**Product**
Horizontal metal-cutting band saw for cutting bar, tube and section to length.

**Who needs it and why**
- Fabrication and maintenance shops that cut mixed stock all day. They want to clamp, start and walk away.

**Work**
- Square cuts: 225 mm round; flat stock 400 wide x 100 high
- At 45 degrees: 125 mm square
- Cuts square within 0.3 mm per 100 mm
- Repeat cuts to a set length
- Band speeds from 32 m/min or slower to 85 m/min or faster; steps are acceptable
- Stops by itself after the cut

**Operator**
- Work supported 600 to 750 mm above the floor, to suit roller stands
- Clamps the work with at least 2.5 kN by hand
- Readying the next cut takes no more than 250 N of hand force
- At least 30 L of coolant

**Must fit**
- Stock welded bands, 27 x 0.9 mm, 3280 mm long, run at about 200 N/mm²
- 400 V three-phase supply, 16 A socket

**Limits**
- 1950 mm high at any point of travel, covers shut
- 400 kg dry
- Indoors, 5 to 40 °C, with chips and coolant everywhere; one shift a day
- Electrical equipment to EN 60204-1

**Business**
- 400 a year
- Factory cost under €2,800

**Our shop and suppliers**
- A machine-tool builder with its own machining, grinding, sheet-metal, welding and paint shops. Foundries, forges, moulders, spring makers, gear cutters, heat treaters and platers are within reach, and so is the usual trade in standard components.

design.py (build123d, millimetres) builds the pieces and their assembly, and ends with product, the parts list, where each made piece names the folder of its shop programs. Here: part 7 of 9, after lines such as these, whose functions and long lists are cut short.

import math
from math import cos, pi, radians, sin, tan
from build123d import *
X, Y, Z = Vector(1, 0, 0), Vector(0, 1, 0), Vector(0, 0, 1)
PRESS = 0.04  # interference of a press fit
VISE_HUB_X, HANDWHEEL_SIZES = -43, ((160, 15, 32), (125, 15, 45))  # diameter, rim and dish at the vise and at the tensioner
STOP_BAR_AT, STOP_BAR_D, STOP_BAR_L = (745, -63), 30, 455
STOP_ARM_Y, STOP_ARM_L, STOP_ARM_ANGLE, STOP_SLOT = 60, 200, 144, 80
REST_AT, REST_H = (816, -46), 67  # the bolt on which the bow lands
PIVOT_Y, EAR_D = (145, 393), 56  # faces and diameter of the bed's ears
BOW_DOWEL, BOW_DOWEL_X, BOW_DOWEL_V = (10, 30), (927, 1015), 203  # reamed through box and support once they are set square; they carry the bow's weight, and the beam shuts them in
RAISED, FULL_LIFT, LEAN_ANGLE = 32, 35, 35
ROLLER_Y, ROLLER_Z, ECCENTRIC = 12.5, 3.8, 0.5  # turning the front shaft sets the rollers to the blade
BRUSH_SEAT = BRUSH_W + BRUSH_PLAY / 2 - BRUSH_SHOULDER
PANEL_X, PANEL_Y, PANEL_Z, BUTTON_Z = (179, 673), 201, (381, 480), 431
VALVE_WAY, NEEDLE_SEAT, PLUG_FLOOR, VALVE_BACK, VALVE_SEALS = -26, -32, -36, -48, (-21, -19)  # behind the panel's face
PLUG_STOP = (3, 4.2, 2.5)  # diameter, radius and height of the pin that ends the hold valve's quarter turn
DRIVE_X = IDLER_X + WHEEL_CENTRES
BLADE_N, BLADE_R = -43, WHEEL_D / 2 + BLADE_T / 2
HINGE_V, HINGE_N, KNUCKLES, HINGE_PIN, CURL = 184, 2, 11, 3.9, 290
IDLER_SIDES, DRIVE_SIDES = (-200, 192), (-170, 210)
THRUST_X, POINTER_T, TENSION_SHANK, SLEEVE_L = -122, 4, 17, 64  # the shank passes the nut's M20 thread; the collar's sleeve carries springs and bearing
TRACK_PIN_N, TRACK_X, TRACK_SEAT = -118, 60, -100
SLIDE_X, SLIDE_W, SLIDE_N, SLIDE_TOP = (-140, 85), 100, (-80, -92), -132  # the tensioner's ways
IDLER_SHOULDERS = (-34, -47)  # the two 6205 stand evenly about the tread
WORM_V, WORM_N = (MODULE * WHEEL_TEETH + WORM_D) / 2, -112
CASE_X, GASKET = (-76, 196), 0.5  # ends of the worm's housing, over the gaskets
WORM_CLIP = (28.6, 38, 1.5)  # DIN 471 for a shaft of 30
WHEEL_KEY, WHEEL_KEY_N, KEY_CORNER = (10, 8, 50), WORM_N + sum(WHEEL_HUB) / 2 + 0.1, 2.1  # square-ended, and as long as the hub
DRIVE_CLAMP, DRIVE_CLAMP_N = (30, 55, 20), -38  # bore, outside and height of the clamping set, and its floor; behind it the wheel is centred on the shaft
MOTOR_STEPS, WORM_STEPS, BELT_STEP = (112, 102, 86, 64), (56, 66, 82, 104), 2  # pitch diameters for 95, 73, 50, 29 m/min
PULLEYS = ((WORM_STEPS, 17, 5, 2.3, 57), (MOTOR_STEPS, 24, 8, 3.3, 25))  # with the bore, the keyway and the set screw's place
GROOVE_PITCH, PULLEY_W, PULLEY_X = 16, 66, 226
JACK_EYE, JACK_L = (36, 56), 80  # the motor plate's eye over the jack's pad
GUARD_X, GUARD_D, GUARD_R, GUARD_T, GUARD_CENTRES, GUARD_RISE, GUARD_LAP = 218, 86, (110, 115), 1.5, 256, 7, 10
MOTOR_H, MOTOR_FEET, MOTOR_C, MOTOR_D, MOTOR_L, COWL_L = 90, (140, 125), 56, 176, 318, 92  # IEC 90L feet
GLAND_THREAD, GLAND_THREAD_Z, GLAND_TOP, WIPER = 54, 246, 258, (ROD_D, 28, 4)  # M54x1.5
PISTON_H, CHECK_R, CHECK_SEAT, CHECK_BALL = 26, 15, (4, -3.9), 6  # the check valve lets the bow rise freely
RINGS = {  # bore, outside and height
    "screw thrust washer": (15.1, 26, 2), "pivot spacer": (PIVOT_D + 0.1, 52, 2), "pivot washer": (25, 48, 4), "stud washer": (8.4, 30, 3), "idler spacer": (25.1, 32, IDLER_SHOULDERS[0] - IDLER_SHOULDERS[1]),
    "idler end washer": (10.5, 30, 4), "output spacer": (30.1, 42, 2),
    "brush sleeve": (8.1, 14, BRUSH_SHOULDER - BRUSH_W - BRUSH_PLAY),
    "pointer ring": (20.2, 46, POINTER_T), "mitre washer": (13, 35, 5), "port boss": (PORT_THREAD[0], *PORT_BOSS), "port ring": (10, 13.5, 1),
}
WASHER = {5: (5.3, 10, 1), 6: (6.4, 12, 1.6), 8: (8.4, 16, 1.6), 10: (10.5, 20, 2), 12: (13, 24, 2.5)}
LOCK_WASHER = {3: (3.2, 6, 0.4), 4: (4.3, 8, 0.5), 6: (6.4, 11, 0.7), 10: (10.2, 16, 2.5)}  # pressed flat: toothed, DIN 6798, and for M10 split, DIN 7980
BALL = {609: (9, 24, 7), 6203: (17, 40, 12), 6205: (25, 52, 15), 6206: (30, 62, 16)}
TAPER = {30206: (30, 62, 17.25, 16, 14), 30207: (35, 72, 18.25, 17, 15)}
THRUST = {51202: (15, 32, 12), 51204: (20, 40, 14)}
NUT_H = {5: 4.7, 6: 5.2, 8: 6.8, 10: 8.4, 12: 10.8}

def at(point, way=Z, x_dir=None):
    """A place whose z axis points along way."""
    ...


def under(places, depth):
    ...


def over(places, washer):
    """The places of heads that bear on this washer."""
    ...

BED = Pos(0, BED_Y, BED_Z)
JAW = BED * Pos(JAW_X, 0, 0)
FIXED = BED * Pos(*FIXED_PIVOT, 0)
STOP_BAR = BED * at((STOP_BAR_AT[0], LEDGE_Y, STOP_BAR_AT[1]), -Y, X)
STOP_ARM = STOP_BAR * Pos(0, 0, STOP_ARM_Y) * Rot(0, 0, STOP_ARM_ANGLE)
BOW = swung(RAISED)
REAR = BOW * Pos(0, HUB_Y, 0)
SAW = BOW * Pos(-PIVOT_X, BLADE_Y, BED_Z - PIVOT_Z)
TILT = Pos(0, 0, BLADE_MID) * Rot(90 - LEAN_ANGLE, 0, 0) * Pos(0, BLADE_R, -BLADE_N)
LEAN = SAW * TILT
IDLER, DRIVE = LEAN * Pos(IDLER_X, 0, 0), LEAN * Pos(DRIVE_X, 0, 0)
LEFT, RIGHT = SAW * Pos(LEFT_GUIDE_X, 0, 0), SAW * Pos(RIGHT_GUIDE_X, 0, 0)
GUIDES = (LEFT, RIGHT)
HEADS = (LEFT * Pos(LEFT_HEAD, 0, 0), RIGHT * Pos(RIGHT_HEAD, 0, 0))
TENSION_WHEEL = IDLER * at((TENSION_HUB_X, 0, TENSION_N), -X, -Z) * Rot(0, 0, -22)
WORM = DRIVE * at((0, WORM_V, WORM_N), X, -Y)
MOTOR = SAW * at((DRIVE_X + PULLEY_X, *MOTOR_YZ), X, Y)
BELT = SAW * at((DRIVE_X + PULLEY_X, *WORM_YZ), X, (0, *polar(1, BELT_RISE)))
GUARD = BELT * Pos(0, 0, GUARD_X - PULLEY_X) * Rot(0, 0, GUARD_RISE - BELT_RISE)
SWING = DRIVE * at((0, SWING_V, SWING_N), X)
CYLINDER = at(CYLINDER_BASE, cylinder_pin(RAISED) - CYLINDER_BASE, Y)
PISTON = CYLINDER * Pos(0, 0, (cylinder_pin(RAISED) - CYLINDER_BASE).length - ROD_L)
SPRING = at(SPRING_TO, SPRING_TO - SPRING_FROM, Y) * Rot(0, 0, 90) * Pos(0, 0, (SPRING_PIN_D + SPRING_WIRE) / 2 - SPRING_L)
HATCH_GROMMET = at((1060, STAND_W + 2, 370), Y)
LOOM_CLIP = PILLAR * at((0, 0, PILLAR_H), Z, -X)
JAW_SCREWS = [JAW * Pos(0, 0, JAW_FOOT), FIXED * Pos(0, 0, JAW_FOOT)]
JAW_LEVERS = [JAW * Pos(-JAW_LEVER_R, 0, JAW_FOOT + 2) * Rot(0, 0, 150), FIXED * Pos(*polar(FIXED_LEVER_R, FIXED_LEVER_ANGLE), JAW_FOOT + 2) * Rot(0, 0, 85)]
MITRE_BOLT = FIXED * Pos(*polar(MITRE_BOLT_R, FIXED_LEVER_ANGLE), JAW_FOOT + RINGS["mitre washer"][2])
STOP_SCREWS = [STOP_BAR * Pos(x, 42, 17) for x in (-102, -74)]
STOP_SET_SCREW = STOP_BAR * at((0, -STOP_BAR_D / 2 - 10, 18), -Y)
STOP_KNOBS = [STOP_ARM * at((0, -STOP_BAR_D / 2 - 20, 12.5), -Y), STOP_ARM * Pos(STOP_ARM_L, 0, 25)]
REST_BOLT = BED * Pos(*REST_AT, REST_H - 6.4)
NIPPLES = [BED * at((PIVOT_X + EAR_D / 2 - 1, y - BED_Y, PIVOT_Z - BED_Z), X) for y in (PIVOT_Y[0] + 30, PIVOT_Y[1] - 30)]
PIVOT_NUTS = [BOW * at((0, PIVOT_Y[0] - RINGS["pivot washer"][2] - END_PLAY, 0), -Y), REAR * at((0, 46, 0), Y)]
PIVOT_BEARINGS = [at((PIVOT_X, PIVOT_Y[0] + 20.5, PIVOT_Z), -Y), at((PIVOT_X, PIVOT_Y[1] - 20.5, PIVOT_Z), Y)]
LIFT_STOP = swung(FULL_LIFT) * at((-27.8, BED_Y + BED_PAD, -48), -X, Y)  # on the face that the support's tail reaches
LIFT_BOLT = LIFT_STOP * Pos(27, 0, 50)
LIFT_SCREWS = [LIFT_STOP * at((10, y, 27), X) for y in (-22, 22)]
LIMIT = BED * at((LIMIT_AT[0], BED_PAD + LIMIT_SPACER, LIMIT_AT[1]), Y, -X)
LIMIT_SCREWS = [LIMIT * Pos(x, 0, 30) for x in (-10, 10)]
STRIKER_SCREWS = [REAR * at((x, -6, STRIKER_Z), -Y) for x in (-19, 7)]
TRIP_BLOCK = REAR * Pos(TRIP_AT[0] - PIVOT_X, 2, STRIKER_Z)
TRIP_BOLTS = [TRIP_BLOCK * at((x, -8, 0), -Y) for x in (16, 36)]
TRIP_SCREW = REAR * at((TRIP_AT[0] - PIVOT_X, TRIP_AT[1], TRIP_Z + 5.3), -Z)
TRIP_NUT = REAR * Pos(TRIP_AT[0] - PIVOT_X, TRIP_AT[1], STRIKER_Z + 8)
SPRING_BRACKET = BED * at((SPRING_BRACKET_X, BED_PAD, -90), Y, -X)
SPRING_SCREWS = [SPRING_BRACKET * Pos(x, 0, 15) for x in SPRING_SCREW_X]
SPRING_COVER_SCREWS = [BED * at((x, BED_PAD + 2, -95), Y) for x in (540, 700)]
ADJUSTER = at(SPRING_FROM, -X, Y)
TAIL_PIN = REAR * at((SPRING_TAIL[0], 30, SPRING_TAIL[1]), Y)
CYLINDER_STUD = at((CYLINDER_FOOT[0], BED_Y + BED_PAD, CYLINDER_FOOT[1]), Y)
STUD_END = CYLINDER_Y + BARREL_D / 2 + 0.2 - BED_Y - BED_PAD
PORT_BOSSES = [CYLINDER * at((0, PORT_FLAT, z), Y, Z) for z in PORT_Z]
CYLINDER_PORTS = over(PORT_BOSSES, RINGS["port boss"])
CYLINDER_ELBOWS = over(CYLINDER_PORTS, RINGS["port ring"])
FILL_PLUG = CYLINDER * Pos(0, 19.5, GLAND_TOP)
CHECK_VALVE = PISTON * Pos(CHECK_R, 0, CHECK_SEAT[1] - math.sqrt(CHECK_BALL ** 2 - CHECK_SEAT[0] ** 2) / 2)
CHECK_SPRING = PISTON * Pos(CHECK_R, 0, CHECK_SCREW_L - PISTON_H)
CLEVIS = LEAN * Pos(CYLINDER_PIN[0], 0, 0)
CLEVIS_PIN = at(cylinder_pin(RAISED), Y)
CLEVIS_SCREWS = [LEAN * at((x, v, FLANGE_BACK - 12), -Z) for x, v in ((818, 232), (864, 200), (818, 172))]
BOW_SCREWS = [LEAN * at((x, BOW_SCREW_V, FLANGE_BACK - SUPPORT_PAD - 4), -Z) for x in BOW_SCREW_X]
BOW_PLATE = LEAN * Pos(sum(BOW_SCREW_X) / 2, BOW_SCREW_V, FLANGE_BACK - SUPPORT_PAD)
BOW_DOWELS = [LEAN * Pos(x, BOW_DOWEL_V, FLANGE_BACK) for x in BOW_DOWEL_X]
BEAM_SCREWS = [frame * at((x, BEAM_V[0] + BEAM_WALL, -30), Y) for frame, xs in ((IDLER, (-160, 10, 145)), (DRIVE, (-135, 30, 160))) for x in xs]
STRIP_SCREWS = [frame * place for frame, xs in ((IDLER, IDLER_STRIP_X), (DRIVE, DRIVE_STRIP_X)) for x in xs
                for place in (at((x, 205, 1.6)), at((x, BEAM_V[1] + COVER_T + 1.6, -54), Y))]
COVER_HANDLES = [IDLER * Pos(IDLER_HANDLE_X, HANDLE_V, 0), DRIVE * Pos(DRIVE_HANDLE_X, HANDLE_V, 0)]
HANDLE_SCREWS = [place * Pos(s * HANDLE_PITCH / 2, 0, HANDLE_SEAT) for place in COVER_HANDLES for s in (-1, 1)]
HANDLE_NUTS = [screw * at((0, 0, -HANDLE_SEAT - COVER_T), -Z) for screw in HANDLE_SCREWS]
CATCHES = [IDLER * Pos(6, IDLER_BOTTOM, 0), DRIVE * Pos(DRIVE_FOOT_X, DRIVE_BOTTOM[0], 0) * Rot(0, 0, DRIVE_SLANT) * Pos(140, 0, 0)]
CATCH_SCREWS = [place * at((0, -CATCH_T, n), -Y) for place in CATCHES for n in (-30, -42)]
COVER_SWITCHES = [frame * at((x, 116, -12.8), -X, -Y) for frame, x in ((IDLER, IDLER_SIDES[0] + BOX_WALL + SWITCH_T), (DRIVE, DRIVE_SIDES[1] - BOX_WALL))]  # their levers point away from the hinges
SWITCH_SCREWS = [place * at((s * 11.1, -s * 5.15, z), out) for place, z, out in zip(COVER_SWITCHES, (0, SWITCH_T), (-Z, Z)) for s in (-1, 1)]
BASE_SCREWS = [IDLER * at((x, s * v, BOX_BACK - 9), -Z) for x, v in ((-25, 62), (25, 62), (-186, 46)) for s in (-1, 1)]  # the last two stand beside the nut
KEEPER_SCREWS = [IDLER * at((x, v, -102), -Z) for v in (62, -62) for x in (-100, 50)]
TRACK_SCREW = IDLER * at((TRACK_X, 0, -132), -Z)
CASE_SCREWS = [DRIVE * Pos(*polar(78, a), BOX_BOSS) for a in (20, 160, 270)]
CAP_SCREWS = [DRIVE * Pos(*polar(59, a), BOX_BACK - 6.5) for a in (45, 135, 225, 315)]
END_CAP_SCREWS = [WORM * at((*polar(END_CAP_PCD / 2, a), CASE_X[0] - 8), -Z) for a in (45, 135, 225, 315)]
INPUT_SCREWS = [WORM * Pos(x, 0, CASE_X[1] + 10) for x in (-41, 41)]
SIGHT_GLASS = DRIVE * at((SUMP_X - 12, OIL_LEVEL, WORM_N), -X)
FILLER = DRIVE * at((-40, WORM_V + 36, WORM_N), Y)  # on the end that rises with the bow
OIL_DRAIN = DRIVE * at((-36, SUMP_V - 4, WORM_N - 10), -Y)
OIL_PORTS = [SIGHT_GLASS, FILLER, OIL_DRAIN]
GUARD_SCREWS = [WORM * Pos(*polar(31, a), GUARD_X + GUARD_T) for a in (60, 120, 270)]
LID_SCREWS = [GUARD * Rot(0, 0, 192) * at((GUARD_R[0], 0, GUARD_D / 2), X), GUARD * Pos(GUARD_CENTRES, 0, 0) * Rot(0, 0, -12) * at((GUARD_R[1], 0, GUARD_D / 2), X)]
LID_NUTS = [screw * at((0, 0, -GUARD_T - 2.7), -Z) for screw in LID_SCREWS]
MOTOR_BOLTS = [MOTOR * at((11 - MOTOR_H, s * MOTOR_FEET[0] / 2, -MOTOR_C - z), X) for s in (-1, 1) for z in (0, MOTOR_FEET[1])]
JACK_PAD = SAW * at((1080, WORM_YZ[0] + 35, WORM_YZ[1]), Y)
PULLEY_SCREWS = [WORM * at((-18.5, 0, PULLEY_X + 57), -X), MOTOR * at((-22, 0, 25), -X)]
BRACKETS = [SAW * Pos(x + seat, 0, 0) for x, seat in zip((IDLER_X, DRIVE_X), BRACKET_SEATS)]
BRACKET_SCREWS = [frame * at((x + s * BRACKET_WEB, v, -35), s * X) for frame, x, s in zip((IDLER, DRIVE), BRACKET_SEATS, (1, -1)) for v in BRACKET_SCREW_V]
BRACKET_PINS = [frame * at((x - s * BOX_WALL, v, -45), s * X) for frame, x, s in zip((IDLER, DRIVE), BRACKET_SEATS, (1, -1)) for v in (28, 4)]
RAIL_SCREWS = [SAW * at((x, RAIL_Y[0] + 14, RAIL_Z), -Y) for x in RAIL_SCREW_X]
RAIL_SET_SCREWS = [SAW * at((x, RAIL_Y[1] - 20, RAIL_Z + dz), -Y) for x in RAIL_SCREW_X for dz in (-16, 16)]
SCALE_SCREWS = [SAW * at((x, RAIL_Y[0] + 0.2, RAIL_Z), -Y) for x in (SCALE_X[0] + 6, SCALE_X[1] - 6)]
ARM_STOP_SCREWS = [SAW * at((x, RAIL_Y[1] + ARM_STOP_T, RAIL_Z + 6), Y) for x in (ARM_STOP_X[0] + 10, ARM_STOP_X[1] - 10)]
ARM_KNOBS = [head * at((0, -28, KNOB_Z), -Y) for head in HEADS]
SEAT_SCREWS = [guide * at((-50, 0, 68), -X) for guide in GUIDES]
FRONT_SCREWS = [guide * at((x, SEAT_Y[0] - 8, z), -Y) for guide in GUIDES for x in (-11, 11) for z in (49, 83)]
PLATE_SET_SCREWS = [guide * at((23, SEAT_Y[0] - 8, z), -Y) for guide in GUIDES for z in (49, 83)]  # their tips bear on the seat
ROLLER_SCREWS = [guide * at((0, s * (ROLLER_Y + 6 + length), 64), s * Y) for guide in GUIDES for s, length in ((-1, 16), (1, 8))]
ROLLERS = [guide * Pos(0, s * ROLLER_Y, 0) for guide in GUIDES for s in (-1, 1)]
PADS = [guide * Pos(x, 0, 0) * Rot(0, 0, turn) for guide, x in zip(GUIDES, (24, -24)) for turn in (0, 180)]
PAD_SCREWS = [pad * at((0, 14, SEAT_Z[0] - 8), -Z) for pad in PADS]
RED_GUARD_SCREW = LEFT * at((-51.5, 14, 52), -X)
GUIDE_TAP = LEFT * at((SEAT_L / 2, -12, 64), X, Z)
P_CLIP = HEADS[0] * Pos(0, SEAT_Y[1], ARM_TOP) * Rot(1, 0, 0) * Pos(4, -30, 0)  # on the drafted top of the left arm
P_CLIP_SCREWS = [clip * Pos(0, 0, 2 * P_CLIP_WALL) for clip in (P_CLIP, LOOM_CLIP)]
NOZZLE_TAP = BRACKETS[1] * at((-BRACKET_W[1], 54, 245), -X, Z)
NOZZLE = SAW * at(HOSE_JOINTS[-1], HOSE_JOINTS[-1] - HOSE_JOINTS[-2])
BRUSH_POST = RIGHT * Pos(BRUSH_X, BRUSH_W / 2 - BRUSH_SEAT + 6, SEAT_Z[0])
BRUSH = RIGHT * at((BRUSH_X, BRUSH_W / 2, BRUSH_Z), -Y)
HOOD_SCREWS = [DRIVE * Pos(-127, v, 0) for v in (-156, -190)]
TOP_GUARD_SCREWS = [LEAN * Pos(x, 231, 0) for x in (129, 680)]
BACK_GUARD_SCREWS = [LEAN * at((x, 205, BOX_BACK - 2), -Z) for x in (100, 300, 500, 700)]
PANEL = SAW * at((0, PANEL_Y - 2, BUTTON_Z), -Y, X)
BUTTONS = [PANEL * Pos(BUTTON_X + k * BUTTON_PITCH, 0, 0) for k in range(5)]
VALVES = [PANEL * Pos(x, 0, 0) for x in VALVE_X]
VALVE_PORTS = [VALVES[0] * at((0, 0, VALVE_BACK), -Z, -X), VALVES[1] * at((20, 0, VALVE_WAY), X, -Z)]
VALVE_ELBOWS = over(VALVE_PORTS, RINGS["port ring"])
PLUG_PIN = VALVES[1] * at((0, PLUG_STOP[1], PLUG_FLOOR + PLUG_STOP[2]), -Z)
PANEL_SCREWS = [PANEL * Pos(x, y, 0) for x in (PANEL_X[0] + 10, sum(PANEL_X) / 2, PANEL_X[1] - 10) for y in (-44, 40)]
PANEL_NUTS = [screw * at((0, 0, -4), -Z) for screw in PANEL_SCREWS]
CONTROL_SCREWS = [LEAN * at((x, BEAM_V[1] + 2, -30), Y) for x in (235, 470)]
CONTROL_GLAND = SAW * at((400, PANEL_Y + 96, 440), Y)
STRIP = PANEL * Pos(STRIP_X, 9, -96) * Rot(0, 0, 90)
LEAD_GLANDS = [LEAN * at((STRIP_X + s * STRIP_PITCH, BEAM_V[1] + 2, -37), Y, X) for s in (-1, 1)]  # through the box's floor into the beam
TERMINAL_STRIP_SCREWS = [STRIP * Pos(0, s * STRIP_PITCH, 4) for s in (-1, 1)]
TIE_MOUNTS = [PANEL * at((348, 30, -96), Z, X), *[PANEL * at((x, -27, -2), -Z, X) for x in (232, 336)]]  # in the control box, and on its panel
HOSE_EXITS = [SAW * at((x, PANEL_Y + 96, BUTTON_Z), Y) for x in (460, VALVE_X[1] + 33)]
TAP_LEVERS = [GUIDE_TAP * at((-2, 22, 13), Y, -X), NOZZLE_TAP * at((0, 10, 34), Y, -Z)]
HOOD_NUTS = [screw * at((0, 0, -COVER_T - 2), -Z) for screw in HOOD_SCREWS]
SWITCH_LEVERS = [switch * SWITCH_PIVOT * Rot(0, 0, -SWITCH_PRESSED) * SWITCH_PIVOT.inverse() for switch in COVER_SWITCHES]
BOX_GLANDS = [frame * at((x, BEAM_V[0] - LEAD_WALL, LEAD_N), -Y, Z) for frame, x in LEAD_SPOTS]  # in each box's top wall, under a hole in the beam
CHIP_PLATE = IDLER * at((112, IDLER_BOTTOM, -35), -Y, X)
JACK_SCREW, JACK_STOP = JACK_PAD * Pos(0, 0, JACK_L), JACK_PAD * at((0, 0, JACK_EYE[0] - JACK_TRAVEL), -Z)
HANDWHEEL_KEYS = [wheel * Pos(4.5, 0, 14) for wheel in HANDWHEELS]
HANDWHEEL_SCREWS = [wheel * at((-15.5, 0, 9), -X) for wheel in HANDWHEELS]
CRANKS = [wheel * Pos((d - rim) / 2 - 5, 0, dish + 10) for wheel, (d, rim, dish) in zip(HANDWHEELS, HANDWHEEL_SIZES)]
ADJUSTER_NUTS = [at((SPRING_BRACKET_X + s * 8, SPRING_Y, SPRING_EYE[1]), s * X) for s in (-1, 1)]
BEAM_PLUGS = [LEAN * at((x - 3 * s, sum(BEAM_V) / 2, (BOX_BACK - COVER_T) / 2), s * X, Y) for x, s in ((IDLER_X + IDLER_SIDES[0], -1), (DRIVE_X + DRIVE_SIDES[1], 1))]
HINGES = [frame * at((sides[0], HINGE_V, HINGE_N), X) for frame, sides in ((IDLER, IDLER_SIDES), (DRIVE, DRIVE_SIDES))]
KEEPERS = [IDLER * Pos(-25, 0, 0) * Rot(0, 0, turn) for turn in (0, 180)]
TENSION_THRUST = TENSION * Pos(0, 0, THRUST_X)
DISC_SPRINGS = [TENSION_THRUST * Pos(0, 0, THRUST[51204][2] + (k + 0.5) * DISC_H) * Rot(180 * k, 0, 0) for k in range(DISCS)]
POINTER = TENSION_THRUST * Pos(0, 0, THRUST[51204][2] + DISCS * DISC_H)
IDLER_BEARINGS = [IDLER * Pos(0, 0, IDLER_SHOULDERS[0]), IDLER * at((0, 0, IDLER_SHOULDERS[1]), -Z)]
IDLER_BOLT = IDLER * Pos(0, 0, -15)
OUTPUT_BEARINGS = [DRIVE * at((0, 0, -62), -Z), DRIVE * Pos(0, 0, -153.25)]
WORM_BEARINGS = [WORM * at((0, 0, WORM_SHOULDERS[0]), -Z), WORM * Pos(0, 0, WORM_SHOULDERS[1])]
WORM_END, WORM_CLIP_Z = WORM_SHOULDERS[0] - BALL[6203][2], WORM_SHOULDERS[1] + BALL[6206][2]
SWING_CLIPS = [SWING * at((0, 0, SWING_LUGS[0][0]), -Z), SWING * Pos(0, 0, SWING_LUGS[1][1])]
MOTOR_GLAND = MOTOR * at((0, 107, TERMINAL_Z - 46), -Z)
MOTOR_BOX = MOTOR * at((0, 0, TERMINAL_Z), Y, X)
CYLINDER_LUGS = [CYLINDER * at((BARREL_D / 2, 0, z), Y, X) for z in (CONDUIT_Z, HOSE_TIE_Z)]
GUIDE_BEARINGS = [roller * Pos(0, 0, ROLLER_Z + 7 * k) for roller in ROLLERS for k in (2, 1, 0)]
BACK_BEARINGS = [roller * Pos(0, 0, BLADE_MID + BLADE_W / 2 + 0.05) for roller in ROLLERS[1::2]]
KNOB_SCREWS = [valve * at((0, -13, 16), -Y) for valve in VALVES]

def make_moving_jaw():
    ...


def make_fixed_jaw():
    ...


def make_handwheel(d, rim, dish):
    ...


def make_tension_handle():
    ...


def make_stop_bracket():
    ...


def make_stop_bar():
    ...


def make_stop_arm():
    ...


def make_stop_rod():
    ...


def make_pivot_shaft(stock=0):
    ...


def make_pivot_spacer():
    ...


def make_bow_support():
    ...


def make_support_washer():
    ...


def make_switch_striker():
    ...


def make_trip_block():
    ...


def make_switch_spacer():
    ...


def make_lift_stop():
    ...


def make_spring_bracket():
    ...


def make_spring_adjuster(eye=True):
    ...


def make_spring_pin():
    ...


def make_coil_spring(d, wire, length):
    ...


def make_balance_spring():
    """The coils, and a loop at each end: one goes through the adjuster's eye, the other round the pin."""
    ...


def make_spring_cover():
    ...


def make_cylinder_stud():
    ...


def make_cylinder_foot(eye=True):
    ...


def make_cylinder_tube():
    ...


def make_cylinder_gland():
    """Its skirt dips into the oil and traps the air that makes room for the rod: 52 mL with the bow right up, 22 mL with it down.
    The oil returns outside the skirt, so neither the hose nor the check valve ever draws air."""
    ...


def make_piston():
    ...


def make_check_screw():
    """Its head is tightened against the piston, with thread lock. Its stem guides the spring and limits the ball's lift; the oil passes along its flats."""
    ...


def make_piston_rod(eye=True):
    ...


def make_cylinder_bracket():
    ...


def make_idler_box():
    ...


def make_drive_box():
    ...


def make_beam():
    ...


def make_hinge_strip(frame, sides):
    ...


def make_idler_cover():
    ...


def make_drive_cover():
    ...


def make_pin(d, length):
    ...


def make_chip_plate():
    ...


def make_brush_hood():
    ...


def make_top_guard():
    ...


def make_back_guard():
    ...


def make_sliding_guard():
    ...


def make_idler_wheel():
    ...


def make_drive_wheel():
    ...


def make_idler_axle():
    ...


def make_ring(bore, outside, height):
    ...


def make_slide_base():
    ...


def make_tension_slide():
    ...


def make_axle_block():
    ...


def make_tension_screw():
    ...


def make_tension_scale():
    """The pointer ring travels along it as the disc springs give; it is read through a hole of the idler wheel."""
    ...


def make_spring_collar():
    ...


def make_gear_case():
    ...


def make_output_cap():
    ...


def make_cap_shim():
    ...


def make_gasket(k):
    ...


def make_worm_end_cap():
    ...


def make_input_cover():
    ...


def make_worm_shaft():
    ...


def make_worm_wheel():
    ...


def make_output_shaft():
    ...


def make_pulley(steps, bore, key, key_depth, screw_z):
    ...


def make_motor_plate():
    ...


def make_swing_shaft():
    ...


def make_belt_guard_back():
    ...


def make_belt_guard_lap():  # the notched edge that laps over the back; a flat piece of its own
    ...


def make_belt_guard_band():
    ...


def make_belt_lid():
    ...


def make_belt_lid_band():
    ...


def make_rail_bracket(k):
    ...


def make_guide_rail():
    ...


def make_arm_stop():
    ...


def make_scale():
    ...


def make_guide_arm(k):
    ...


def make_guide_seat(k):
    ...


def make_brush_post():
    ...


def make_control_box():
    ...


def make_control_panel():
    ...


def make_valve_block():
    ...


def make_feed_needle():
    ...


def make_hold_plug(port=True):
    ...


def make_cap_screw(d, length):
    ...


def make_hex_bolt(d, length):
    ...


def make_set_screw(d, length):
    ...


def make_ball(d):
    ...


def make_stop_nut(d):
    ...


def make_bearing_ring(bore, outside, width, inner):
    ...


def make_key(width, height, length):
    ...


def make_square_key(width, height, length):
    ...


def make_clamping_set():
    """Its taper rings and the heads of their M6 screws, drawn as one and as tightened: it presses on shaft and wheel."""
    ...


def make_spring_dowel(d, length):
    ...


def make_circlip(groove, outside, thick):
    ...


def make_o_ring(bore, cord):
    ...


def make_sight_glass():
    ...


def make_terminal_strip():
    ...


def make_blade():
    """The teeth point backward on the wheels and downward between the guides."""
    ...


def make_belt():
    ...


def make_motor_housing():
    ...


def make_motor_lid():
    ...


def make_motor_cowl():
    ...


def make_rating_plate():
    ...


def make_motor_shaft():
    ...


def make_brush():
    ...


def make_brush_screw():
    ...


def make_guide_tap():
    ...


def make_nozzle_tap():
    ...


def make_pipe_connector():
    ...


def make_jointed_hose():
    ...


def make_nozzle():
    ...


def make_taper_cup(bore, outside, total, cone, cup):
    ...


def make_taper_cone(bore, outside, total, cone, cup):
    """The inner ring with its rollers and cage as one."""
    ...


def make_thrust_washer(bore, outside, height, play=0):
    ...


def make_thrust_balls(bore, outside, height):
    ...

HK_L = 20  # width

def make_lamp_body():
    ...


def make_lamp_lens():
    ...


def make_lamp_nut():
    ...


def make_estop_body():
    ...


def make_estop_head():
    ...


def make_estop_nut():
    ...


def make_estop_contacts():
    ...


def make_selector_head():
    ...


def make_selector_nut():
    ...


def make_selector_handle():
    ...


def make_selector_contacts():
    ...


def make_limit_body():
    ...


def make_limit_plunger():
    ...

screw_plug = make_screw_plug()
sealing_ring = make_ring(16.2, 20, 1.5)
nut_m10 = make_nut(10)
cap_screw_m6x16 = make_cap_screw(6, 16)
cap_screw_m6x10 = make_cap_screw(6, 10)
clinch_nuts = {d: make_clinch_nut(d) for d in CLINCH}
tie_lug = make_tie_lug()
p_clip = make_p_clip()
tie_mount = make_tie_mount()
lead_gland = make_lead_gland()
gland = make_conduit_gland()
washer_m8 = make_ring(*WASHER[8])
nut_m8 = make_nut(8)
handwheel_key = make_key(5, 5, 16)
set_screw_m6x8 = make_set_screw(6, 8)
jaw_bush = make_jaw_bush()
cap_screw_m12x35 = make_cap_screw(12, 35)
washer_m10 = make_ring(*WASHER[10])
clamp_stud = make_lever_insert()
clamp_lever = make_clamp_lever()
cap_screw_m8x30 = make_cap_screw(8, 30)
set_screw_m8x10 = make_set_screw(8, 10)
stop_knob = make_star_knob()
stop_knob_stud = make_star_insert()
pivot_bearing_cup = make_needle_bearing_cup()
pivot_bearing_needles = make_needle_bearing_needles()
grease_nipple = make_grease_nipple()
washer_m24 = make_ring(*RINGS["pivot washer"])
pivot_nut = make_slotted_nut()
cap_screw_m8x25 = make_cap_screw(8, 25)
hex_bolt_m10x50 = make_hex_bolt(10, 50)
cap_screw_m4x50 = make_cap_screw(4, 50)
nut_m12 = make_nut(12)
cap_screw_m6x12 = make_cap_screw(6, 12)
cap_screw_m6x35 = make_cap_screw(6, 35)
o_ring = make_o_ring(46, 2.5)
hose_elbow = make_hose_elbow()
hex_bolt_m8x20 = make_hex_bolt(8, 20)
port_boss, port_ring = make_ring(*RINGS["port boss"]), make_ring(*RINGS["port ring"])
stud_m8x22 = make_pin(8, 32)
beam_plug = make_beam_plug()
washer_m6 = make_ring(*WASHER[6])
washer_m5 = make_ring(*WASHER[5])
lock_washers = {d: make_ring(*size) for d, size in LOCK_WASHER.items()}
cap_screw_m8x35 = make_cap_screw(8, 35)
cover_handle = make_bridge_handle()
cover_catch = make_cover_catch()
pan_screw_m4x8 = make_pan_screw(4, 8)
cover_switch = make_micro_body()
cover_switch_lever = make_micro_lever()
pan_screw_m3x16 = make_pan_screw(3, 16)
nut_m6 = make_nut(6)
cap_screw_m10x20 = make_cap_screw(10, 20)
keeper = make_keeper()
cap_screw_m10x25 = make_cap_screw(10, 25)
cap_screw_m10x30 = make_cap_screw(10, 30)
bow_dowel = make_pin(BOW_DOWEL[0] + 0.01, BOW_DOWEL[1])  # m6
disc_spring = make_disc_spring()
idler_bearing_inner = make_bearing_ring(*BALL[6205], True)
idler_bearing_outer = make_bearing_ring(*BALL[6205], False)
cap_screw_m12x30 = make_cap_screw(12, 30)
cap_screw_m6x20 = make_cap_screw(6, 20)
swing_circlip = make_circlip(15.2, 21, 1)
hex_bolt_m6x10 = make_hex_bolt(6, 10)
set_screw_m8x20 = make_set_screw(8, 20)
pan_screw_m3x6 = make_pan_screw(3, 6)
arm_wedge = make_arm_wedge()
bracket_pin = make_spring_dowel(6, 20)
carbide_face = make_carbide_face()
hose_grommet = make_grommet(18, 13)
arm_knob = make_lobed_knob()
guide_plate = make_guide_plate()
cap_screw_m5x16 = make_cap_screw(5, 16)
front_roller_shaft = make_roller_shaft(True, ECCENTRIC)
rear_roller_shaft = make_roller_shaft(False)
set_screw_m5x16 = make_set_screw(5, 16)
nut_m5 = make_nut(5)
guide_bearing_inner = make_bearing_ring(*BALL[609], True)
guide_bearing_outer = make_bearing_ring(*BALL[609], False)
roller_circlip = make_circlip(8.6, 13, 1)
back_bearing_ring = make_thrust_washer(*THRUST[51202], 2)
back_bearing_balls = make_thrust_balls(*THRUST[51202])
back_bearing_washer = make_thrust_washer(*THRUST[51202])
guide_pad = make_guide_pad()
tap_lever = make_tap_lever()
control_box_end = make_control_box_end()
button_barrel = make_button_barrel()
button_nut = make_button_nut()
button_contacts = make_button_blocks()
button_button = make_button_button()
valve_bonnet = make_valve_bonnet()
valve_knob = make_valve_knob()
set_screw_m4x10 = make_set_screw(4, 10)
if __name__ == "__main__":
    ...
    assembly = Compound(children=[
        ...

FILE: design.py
        *[place * handwheel_key for place in HANDWHEEL_KEYS],  # Handwheel key
        *[place * set_screw_m6x8 for place in HANDWHEEL_SCREWS],  # Handwheel set screw
        JAW * make_moving_jaw(),  # Moving jaw-1
        FIXED * make_fixed_jaw(),  # Fixed jaw-1
        *[place * Rot(180, 0, 0) * jaw_bush for place in JAW_SCREWS],  # Jaw bush
        *[place * cap_screw_m12x35 for place in JAW_SCREWS],  # Jaw screw
        *[place * washer_m10 for place in under(JAW_LEVERS, 2)],  # Clamp washer
        *[place * clamp_stud for place in JAW_LEVERS],  # Clamp stud
        *[place * clamp_lever for place in JAW_LEVERS],  # Clamp lever
        MITRE_BOLT * Rot(180, 0, 0) * make_ring(*RINGS["mitre washer"]),  # Mitre washer-1
        MITRE_BOLT * make_hex_bolt(12, 45),  # Mitre bolt-1
        STOP_BAR * make_stop_bracket(),  # Stop bracket-1
        *[place * cap_screw_m8x30 for place in STOP_SCREWS],  # Stop bracket screw
        STOP_BAR * make_stop_bar(),  # Stop bar-1
        STOP_SET_SCREW * set_screw_m8x10,  # Stop bar set screw-1
        STOP_BAR * Pos(0, 0, STOP_BAR_L - 4.25) * make_circlip(28.6, 38, 1.5),  # Stop bar circlip-1
        STOP_ARM * make_stop_arm(),  # Stop arm-1
        STOP_ARM * Pos(STOP_ARM_L, 0, 13) * make_stop_rod(),  # Stop rod-1
        *[place * stop_knob for place in STOP_KNOBS],  # Stop knob
        *[place * stop_knob_stud for place in STOP_KNOBS],  # Stop knob stud
        # Pivot, stops, balance spring and feed cylinder
        *[place * pivot_bearing_cup for place in under(PIVOT_BEARINGS, -HK_L / 2)],  # Pivot bearing cup
        *[place * pivot_bearing_needles for place in under(PIVOT_BEARINGS, -HK_L / 2)],  # Pivot bearing needles
        *[place * grease_nipple for place in NIPPLES],  # Grease nipple
        REAR * at((0, 0, 0), Y) * make_pivot_shaft(),  # Pivot shaft-1
        BOW * at((0, PIVOT_Y[1], 0), Y) * make_pivot_spacer(),  # Pivot spacer-1
        *[place * washer_m24 for place in under(PIVOT_NUTS, 4)],  # Pivot washer
        *[place * pivot_nut for place in PIVOT_NUTS],  # Pivot nut
        REAR * make_bow_support(),  # Bow support-1
        REST_BOLT * make_hex_bolt(10, 80),  # Rest bolt-1
        BED * Pos(*REST_AT, 0) * nut_m10,  # Rest nut-1
        LIFT_STOP * make_lift_stop(),  # Lift stop-1
        *[place * cap_screw_m8x25 for place in LIFT_SCREWS],  # Lift stop screw
        LIFT_BOLT * hex_bolt_m10x50,  # Lift bolt-1
        LIFT_BOLT * Pos(0, 0, -12) * nut_m10,  # Lift nut-1
        LIMIT * make_limit_body(),  # Limit switch-1
        LIMIT * make_limit_plunger(),  # Limit plunger-1
        LIMIT * make_switch_spacer(),  # Switch spacer-1
        *[place * cap_screw_m4x50 for place in LIMIT_SCREWS],  # Limit switch screw
        REAR * make_switch_striker(),  # Switch striker-1
        *[place * cap_screw_m6x16 for place in STRIKER_SCREWS],  # Striker screw
        TRIP_BLOCK * make_trip_block(),  # Trip block-1
        *[place * hex_bolt_m8x20 for place in TRIP_BOLTS],  # Trip block bolt
        TRIP_SCREW * make_hex_bolt(8, 40),  # Trip screw-1
        TRIP_NUT * nut_m8,  # Trip nut-1
        SPRING_BRACKET * make_spring_bracket(),  # Spring bracket-1
        *[place * cap_screw_m12x30 for place in SPRING_SCREWS],  # Spring bracket screw
        ADJUSTER * make_spring_adjuster(),  # Spring adjuster-1
        *[place * nut_m12 for place in ADJUSTER_NUTS],  # Adjuster nut
        TAIL_PIN * make_spring_pin(),  # Spring pin-1
        SPRING * make_balance_spring(),  # Balance spring-1
        BED * make_spring_cover(),  # Spring cover-1
        *[place * cap_screw_m6x12 for place in SPRING_COVER_SCREWS],  # Spring cover screw
        CYLINDER_STUD * make_cylinder_stud(),  # Cylinder stud-1
        CYLINDER_STUD * Pos(0, 0, STUD_END) * make_ring(*RINGS["stud washer"]),  # Stud washer-1
        CYLINDER_STUD * Pos(0, 0, STUD_END + 3) * make_hex_bolt(8, 16),  # Stud bolt-1
        CYLINDER * make_cylinder_foot(),  # Cylinder foot-1
        CYLINDER * make_cylinder_tube(),  # Cylinder tube-1
        CYLINDER * make_cylinder_gland(),  # Cylinder gland-1
        *[place * tie_lug for place in CYLINDER_LUGS],  # Conduit lug
        CYLINDER * Pos(0, 0, 237.75) * o_ring,  # Gland seal-1
        CYLINDER * Pos(0, 0, 247.75) * make_o_ring(19.5, 2.5),  # Rod seal-1
        CYLINDER * Pos(0, 0, GLAND_TOP - WIPER[2]) * make_ring(*WIPER),  # Rod wiper-1
        FILL_PLUG * make_set_screw(8, 8),  # Fill plug-1
        *[place * port_boss for place in PORT_BOSSES],  # Port boss
        *[place * port_ring for place in CYLINDER_PORTS],  # Cylinder port ring
        *[place * hose_elbow for place in CYLINDER_ELBOWS],  # Cylinder elbow
        PISTON * make_piston(),  # Piston-1
        PISTON * Pos(0, 0, -13) * o_ring,  # Piston seal-1
        CHECK_VALVE * make_ball(CHECK_BALL),  # Check ball-1
        CHECK_SPRING * make_coil_spring(5.5, 0.4, 8),  # Check spring-1
        CHECK_SPRING * make_check_screw(),  # Check screw-1
        PISTON * make_piston_rod(),  # Piston rod-1
        CLEVIS_PIN * Pos(0, 0, -24) * make_pin(12 + PRESS, 48),  # Clevis pin-1
        CLEVIS * make_cylinder_bracket(),  # Cylinder bracket-1
        *[place * washer_m8 for place in CLEVIS_SCREWS],  # Cylinder bracket washer
        *[place * cap_screw_m8x25 for place in over(CLEVIS_SCREWS, WASHER[8])],  # Cylinder bracket screw
        # Bow
        IDLER * make_idler_box(),  # Idler box-1
        DRIVE * make_drive_box(),  # Drive box-1
        LEAN * make_beam(),  # Beam-1
        *[place * lock_washers[10] for place in BEAM_SCREWS],  # Beam lock washer
        *[place * cap_screw_m10x20 for place in over(BEAM_SCREWS, LOCK_WASHER[10])],  # Beam screw

        *[place * beam_plug for place in BEAM_PLUGS],  # Beam plug
        BOW_PLATE * make_support_washer(),  # Bow screw plate-1
        *[place * cap_screw_m12x35 for place in BOW_SCREWS],  # Bow screw
        *[place * bow_dowel for place in under(BOW_DOWELS, BOW_DOWEL[1] / 2)],  # Bow dowel
        IDLER * make_hinge_strip(IDLER, IDLER_SIDES),  # Idler hinge strip-1
        DRIVE * make_hinge_strip(DRIVE, DRIVE_SIDES),  # Drive hinge strip-1
        *[place * washer_m6 for place in under(STRIP_SCREWS, 1.6)],  # Strip washer
        *[place * lock_washers[6] for place in STRIP_SCREWS],  # Strip lock washer
        *[place * cap_screw_m6x10 for place in over(STRIP_SCREWS, LOCK_WASHER[6])],  # Strip screw
        HINGES[0] * make_pin(HINGE_PIN, IDLER_SIDES[1] - IDLER_SIDES[0]),  # Idler hinge pin-1
        HINGES[1] * make_pin(HINGE_PIN, DRIVE_SIDES[1] - DRIVE_SIDES[0]),  # Drive hinge pin-1
        IDLER * make_idler_cover(),  # Idler cover-1
        DRIVE * make_drive_cover(),  # Drive cover-1
        *[place * cover_handle for place in COVER_HANDLES],  # Cover handle
        *[place * cap_screw_m6x35 for place in HANDLE_SCREWS],  # Cover handle screw
        *[place * nut_m6 for place in HANDLE_NUTS],  # Cover handle nut
        *[place * cover_catch for place in CATCHES],  # Cover catch
        *[place * pan_screw_m4x8 for place in CATCH_SCREWS],  # Catch screw
        *[place * cover_switch for place in COVER_SWITCHES],  # Cover switch
        *[place * cover_switch_lever for place in SWITCH_LEVERS],  # Cover switch lever
        *[place * pan_screw_m3x16 for place in SWITCH_SCREWS],  # Cover switch screw
        SAW * Pos(DRIVE_X, 0, 0) * make_brush_hood(),  # Brush hood-1
        *[place * cap_screw_m6x12 for place in HOOD_SCREWS],  # Brush hood screw
        *[place * lock_washers[6] for place in HOOD_NUTS],  # Brush hood lock washer
        *[place * nut_m6 for place in over(HOOD_NUTS, LOCK_WASHER[6])],  # Brush hood nut
        CHIP_PLATE * make_chip_plate(),  # Chip plate-1
        CHIP_PLATE * Pos(0, 0, 2) * make_cap_screw(6, 8),  # Chip plate screw-1
        LEAN * make_top_guard(),  # Top guard-1
        *[place * cap_screw_m6x10 for place in TOP_GUARD_SCREWS],  # Top guard screw
        LEAN * make_back_guard(),  # Back guard-1
        *[place * cap_screw_m6x10 for place in BACK_GUARD_SCREWS],  # Back guard screw
        # Tensioner and wheels
        IDLER * make_slide_base(),  # Slide base-1
        *[place * cap_screw_m10x25 for place in BASE_SCREWS],  # Slide base screw
        *[place * keeper for place in KEEPERS],  # Keeper
        *[place * washer_m10 for place in KEEPER_SCREWS],  # Keeper washer
        *[place * cap_screw_m10x25 for place in over(KEEPER_SCREWS, WASHER[10])],  # Keeper screw
        IDLER * make_tension_slide(),  # Tension slide-1
        TENSION_WHEEL * make_tension_screw(),  # Tension screw-1
        TENSION_WHEEL * make_handwheel(*HANDWHEEL_SIZES[1]),  # Tension handwheel-1
        CRANKS[1] * make_tension_handle(),  # Tension handle-1
        TENSION_THRUST * make_thrust_washer(*THRUST[51204], 2),  # Tension bearing seat-1
        TENSION_THRUST * make_thrust_balls(*THRUST[51204]),  # Tension bearing balls-1
        TENSION_THRUST * at((0, 0, 14), -Z) * make_thrust_washer(*THRUST[51204]),  # Tension bearing washer-1
        POINTER * make_ring(*RINGS["pointer ring"]),  # Pointer ring-1
        IDLER * Pos(0, 0, SLIDE_N[0]) * make_tension_scale(),  # Tension scale-1
        *[place * disc_spring for place in DISC_SPRINGS],  # Disc spring
        POINTER * Pos(0, 0, POINTER_T) * make_spring_collar(),  # Spring collar-1
        IDLER * make_axle_block(),  # Axle block-1
        IDLER * at((0, -35, TRACK_PIN_N), Y) * make_pin(12 + PRESS, 70),  # Tracking pin-1
        TRACK_SCREW * hex_bolt_m10x50,  # Tracking screw-1
        IDLER * Pos(TRACK_X, 0, -116) * make_coil_spring(16, 2, 16),  # Tracking spring-1
        IDLER * make_idler_axle(),  # Idler axle-1
        *[place * idler_bearing_inner for place in IDLER_BEARINGS],  # Idler bearing inner
        *[place * idler_bearing_outer for place in IDLER_BEARINGS],  # Idler bearing outer
        IDLER * Pos(0, 0, IDLER_SHOULDERS[1]) * make_ring(*RINGS["idler spacer"]),  # Idler spacer-1
        IDLER * make_idler_wheel(),  # Idler wheel-1
        IDLER * Pos(0, 0, -19) * make_ring(*RINGS["idler end washer"]),  # Idler end washer-1
        IDLER_BOLT * lock_washers[10],  # Idler lock washer-1
        IDLER_BOLT * Pos(0, 0, LOCK_WASHER[10][2]) * make_hex_bolt(10, 20),  # Idler bolt-1
        DRIVE * make_drive_wheel(),  # Drive wheel-1
        DRIVE * Pos(0, 0, DRIVE_CLAMP_N) * make_clamping_set(),  # Drive clamping set-1
        LEAN * Pos(0, 0, BLADE_N) * make_blade(),  # Blade-1
        # Gearbox, motor and belt
        DRIVE * make_gear_case(),  # Gear case-1
        *[place * cap_screw_m12x30 for place in CASE_SCREWS],  # Gear case screw
        *[place * sealing_ring for place in OIL_PORTS],  # Oil plug ring
        SIGHT_GLASS * Pos(0, 0, 1.5) * make_sight_glass(),  # Sight glass-1
        FILLER * Pos(0, 0, 1.5) * screw_plug,  # Breather plug-1
        OIL_DRAIN * Pos(0, 0, 1.5) * screw_plug,  # Oil drain plug-1
        DRIVE * make_output_shaft(),  # Output shaft-1
        DRIVE * Pos(0, 0, WORM_N) * make_worm_wheel(),  # Worm wheel-1
        DRIVE * Pos(13, 0, WHEEL_KEY_N) * make_square_key(*WHEEL_KEY),  # Worm wheel key-1
        DRIVE * Pos(0, 0, -136) * make_ring(*RINGS["output spacer"]),  # Output spacer-1
        OUTPUT_BEARINGS[0] * make_taper_cup(*TAPER[30207]),  # Front bearing cup-1
        OUTPUT_BEARINGS[0] * make_taper_cone(*TAPER[30207]),  # Front bearing cone-1
        OUTPUT_BEARINGS[1] * make_taper_cup(*TAPER[30206]),  # Rear bearing cup-1
        OUTPUT_BEARINGS[1] * make_taper_cone(*TAPER[30206]),  # Rear bearing cone-1
        DRIVE * make_output_cap(),  # Output cap-1
        DRIVE * Pos(0, 0, -84.5) * make_o_ring(101, 2),  # Output cap seal-1
        DRIVE * make_cap_shim(),  # Output cap shim-1
        *[place * cap_screw_m6x10 for place in CAP_SCREWS],  # Output cap screw
        DRIVE * Pos(0, 0, -58) * make_ring(35, 52, 7),  # Output seal-1
        WORM * make_worm_shaft(),  # Worm shaft-1
        WORM_BEARINGS[0] * make_bearing_ring(*BALL[6203], True),  # Worm end bearing inner-1
        WORM_BEARINGS[0] * make_bearing_ring(*BALL[6203], False),  # Worm end bearing outer-1
        WORM_BEARINGS[1] * make_bearing_ring(*BALL[6206], True),  # Input bearing inner-1
        WORM_BEARINGS[1] * make_bearing_ring(*BALL[6206], False),  # Input bearing outer-1
        WORM * Pos(0, 0, WORM_CLIP_Z) * make_circlip(*WORM_CLIP),  # Worm circlip-1
        WORM * Pos(0, 0, CASE_X[0]) * make_gasket(0),  # End cap gasket-1
        WORM * Pos(0, 0, CASE_X[0]) * make_worm_end_cap(),  # Worm end cap-1
        *[place * cap_screw_m6x16 for place in END_CAP_SCREWS],  # End cap screw
        WORM * Pos(0, 0, CASE_X[1] - GASKET) * make_gasket(1),  # Input cover gasket-1
        WORM * Pos(0, 0, CASE_X[1]) * make_input_cover(),  # Input cover-1
        *[place * cap_screw_m6x20 for place in INPUT_SCREWS],  # Input cover screw
        WORM * Pos(0, 0, GUARD_X - 7) * make_ring(25, 40, 7),  # Input seal-1
        WORM * Pos(0, 0, PULLEY_X) * make_pulley(*PULLEYS[0]),  # Worm pulley-1
        WORM * Pos(5.5, 0, PULLEY_X + PULLEY_W / 2) * make_key(5, 5, 50),  # Worm pulley key-1
        MOTOR * make_pulley(*PULLEYS[1]),  # Motor pulley-1
        *[place * set_screw_m8x10 for place in PULLEY_SCREWS],  # Pulley set screw
        BELT * Pos(0, 0, 9 + BELT_STEP * GROOVE_PITCH) * make_belt(),  # V-belt-1
        MOTOR * make_motor_housing(),  # Motor housing-1
        MOTOR * Pos(0, 0, -MOTOR_L) * make_motor_cowl(),  # Motor cowl-1
        MOTOR * Pos(0, 0, -MOTOR_L) * Rot(0, 0, 12) * make_rating_plate(),  # Motor rating plate-1
        MOTOR * make_motor_shaft(),  # Motor shaft-1
        MOTOR_GLAND * gland,  # Motor gland-1
        MOTOR_BOX * make_motor_lid(),  # Motor lid-1
        *[place * stud_m8x22 for place in under(MOTOR_BOLTS, 21)],  # Motor stud
        *[place * washer_m8 for place in MOTOR_BOLTS],  # Motor washer
        *[place * nut_m8 for place in over(MOTOR_BOLTS, WASHER[8])],  # Motor nut
        SAW * Pos(DRIVE_X, 0, 0) * make_motor_plate(),  # Motor plate-1
        SWING * make_swing_shaft(),  # Swing shaft-1
        *[place * swing_circlip for place in SWING_CLIPS],  # Swing circlip
        JACK_SCREW * make_hex_bolt(10, JACK_L),  # Belt jack screw-1
        JACK_PAD * Pos(0, 0, JACK_EYE[1]) * nut_m10,  # Belt jack nut-1
        JACK_STOP * make_stop_nut(10),  # Belt jack stop nut-1
        GUARD * make_belt_guard_back(),  # Belt guard back-1
        GUARD * make_belt_guard_lap(),  # Belt guard lap-1
        GUARD * make_belt_guard_band(),  # Belt guard band-1
        *[place * cap_screw_m6x12 for place in GUARD_SCREWS],  # Belt guard screw
        GUARD * Pos(0, 0, GUARD_D - GUARD_T) * make_belt_lid(),  # Belt lid-1
        GUARD * make_belt_lid_band(),  # Belt lid band-1
        *[place * washer_m6 for place in LID_SCREWS],  # Belt lid washer
        *[place * hex_bolt_m6x10 for place in over(LID_SCREWS, WASHER[6])],  # Belt lid screw
        *[place * nut_m6 for place in LID_NUTS],  # Belt lid nut
        # Rail and guides
        BRACKETS[0] * make_rail_bracket(0),  # Left rail bracket-1
        BRACKETS[1] * make_rail_bracket(1),  # Right rail bracket-1
        *[place * washer_m10 for place in BRACKET_SCREWS],  # Rail bracket washer
        *[place * cap_screw_m10x30 for place in over(BRACKET_SCREWS, WASHER[10])],  # Rail bracket screw
        *[place * bracket_pin for place in BRACKET_PINS],  # Rail bracket pin
        SAW * make_guide_rail(),  # Guide rail-1
        SAW * make_arm_stop(),  # Arm stop-1
        *[place * cap_screw_m6x16 for place in ARM_STOP_SCREWS],  # Arm stop screw
        *[place * cap_screw_m12x30 for place in RAIL_SCREWS],  # Rail screw
        *[place * set_screw_m8x20 for place in RAIL_SET_SCREWS],  # Rail set screw
        SAW * make_scale(),  # Scale-1
        *[place * lock_washers[3] for place in SCALE_SCREWS],  # Scale lock washer
        *[place * pan_screw_m3x6 for place in over(SCALE_SCREWS, LOCK_WASHER[3])],  # Scale screw
        LEFT * make_guide_arm(0),  # Left guide arm-1
        RIGHT * make_guide_arm(1),  # Right guide arm-1
        *[place * arm_wedge for place in HEADS],  # Arm wedge
        *[place * washer_m10 for place in ARM_KNOBS],  # Arm knob washer
        *[place * arm_knob for place in over(ARM_KNOBS, WASHER[10])],  # Arm knob
        LEFT * make_guide_seat(0),  # Left guide seat-1
        RIGHT * make_guide_seat(1),  # Right guide seat-1
        *[place * washer_m8 for place in SEAT_SCREWS],  # Seat washer
        *[place * cap_screw_m8x35 for place in over(SEAT_SCREWS, WASHER[8])],  # Seat screw
        *[place * guide_plate for place in GUIDES],  # Guide plate
        *[place * washer_m5 for place in FRONT_SCREWS],  # Guide plate washer
        *[place * cap_screw_m5x16 for place in over(FRONT_SCREWS, WASHER[5])],  # Guide plate screw
        *[place * set_screw_m5x16 for place in under(PLATE_SET_SCREWS, -8)],  # Guide set screw
        *[place * nut_m5 for place in PLATE_SET_SCREWS],  # Guide set nut
        *[place * front_roller_shaft for place in ROLLERS[::2]],  # Front roller shaft
        *[place * rear_roller_shaft for place in ROLLERS[1::2]],  # Rear roller shaft
        *[place * cap_screw_m6x16 for place in ROLLER_SCREWS[::2]],  # Front roller screw
        *[place * set_screw_m6x8 for place in ROLLER_SCREWS[1::2]],  # Rear roller screw
        *[place * guide_bearing_inner for place in GUIDE_BEARINGS],  # Guide bearing inner
        *[place * guide_bearing_outer for place in GUIDE_BEARINGS],  # Guide bearing outer
        *[place * roller_circlip for place in under(ROLLERS, 1 - ROLLER_Z)],  # Roller circlip
        *[place * back_bearing_ring for place in BACK_BEARINGS],  # Back bearing ring
        *[place * back_bearing_balls for place in BACK_BEARINGS],  # Back bearing balls
        *[p * at((0, 0, 12), -Z) * back_bearing_washer for p in BACK_BEARINGS],  # Back bearing washer
        *[place * guide_pad for place in PADS],  # Guide pad
        *[place * Pos(0, 0.5, 6) * carbide_face for place in PADS],  # Carbide face
        *[place * cap_screw_m5x16 for place in PAD_SCREWS],  # Pad screw
        LEFT * TILT * make_sliding_guard(),  # Sliding guard-1
        RED_GUARD_SCREW * cap_screw_m6x12,  # Sliding guard screw-1
        GUIDE_TAP * make_guide_tap(),  # Guide tap-1
        *[place * p_clip for place in (P_CLIP, LOOM_CLIP)],  # P-clip
        *[place * pan_screw_m4x8 for place in P_CLIP_SCREWS],  # P-clip screw
        TAP_LEVERS[0] * tap_lever,  # Guide tap lever-1
        BRUSH_POST * make_brush_post(),  # Brush post-1
        BRUSH_POST * Pos(0, 0, -NUT_H[8]) * nut_m8,  # Brush post nut-1
        BRUSH * Pos(0, 0, BRUSH_SEAT) * make_ring(*RINGS["brush sleeve"]),  # Brush sleeve-1
        BRUSH * make_brush(),  # Brush-1
        BRUSH * Pos(0, 0, BRUSH_SEAT) * make_brush_screw(),  # Brush screw-1
        NOZZLE_TAP * make_nozzle_tap(),  # Nozzle tap-1
        TAP_LEVERS[1] * tap_lever,  # Nozzle tap lever-1
        NOZZLE_TAP * Pos(0, 0, 50) * make_pipe_connector(),  # Pipe connector-1
        SAW * make_jointed_hose(),  # Jointed hose-1
        NOZZLE * make_nozzle(),  # Nozzle-1
        # Control box
        SAW * make_control_box(),  # Control box-1
        *[SAW * Pos(x, 0, 0) * control_box_end for x in (PANEL_X[0], PANEL_X[1] - 2)],  # Control box end
        *[place * cap_screw_m6x10 for place in CONTROL_SCREWS],  # Control box screw
        CONTROL_GLAND * gland,  # Control gland-1
        *[place * lead_gland for place in LEAD_GLANDS + BOX_GLANDS],  # Lead gland
        *[place * tie_mount for place in TIE_MOUNTS],  # Tie mount
        *[place * hose_grommet for place in [*HOSE_EXITS, HATCH_GROMMET]],  # Hose grommet

        STRIP * make_terminal_strip(),  # Terminal strip-1
        *[place * pan_screw_m3x6 for place in TERMINAL_STRIP_SCREWS],  # Terminal strip screw
        PANEL * make_control_panel(),  # Control panel-1
        *[place * pan_screw_m4x8 for place in PANEL_SCREWS],  # Panel screw
        *[place * clinch_nuts[4] for place in PANEL_NUTS],  # Panel nut
        BUTTONS[0] * make_lamp_body(),  # Lamp body-1
        BUTTONS[0] * make_lamp_lens(),  # Lamp lens-1
        BUTTONS[0] * make_lamp_nut(),  # Lamp nut-1
        *[place * button_barrel for place in BUTTONS[1:3]],  # Button barrel
        *[place * button_nut for place in BUTTONS[1:3]],  # Button nut
        *[place * button_contacts for place in BUTTONS[1:3]],  # Button contacts
        BUTTONS[1] * button_button,  # Start button-1
        BUTTONS[2] * button_button,  # Stop button-1
        BUTTONS[3] * make_estop_body(),  # Emergency stop body-1
        BUTTONS[3] * make_estop_nut(),  # Emergency stop nut-1
        BUTTONS[3] * make_estop_contacts(),  # Emergency stop contacts-1
        BUTTONS[3] * make_estop_head(),  # Emergency stop head-1
        BUTTONS[4] * make_selector_head(),  # Selector head-1
        BUTTONS[4] * make_selector_nut(),  # Selector nut-1
        BUTTONS[4] * make_selector_contacts(),  # Selector contacts-1
        BUTTONS[4] * make_selector_handle(),  # Selector handle-1
        VALVES[0] * make_valve_block(),  # Valve block-1
        PLUG_PIN * make_spring_dowel(PLUG_STOP[0], 10),  # Hold stop pin-1
        VALVES[0] * valve_bonnet,  # Feed bonnet-1
        VALVES[1] * valve_bonnet,  # Hold bonnet-1
        VALVES[0] * make_feed_needle(),  # Feed needle-1
        VALVES[1] * make_hold_plug(),  # Hold plug-1
        VALVES[0] * Pos(0, 0, VALVE_SEALS[0]) * make_o_ring(7.5, 1.5),  # Needle seal-1
        VALVES[1] * Pos(0, 0, VALVE_SEALS[1]) * make_o_ring(9.5, 1.5),  # Hold plug seal-1
        *[place * valve_knob for place in VALVES],  # Valve knob
        *[place * set_screw_m4x10 for place in KNOB_SCREWS],  # Knob set screw
        *[place * port_ring for place in VALVE_PORTS],  # Valve port ring
        *[place * hose_elbow for place in VALVE_ELBOWS],  # Valve elbow
    ])

    DOWN, LIFT = -RAISED, FULL_LIFT - RAISED
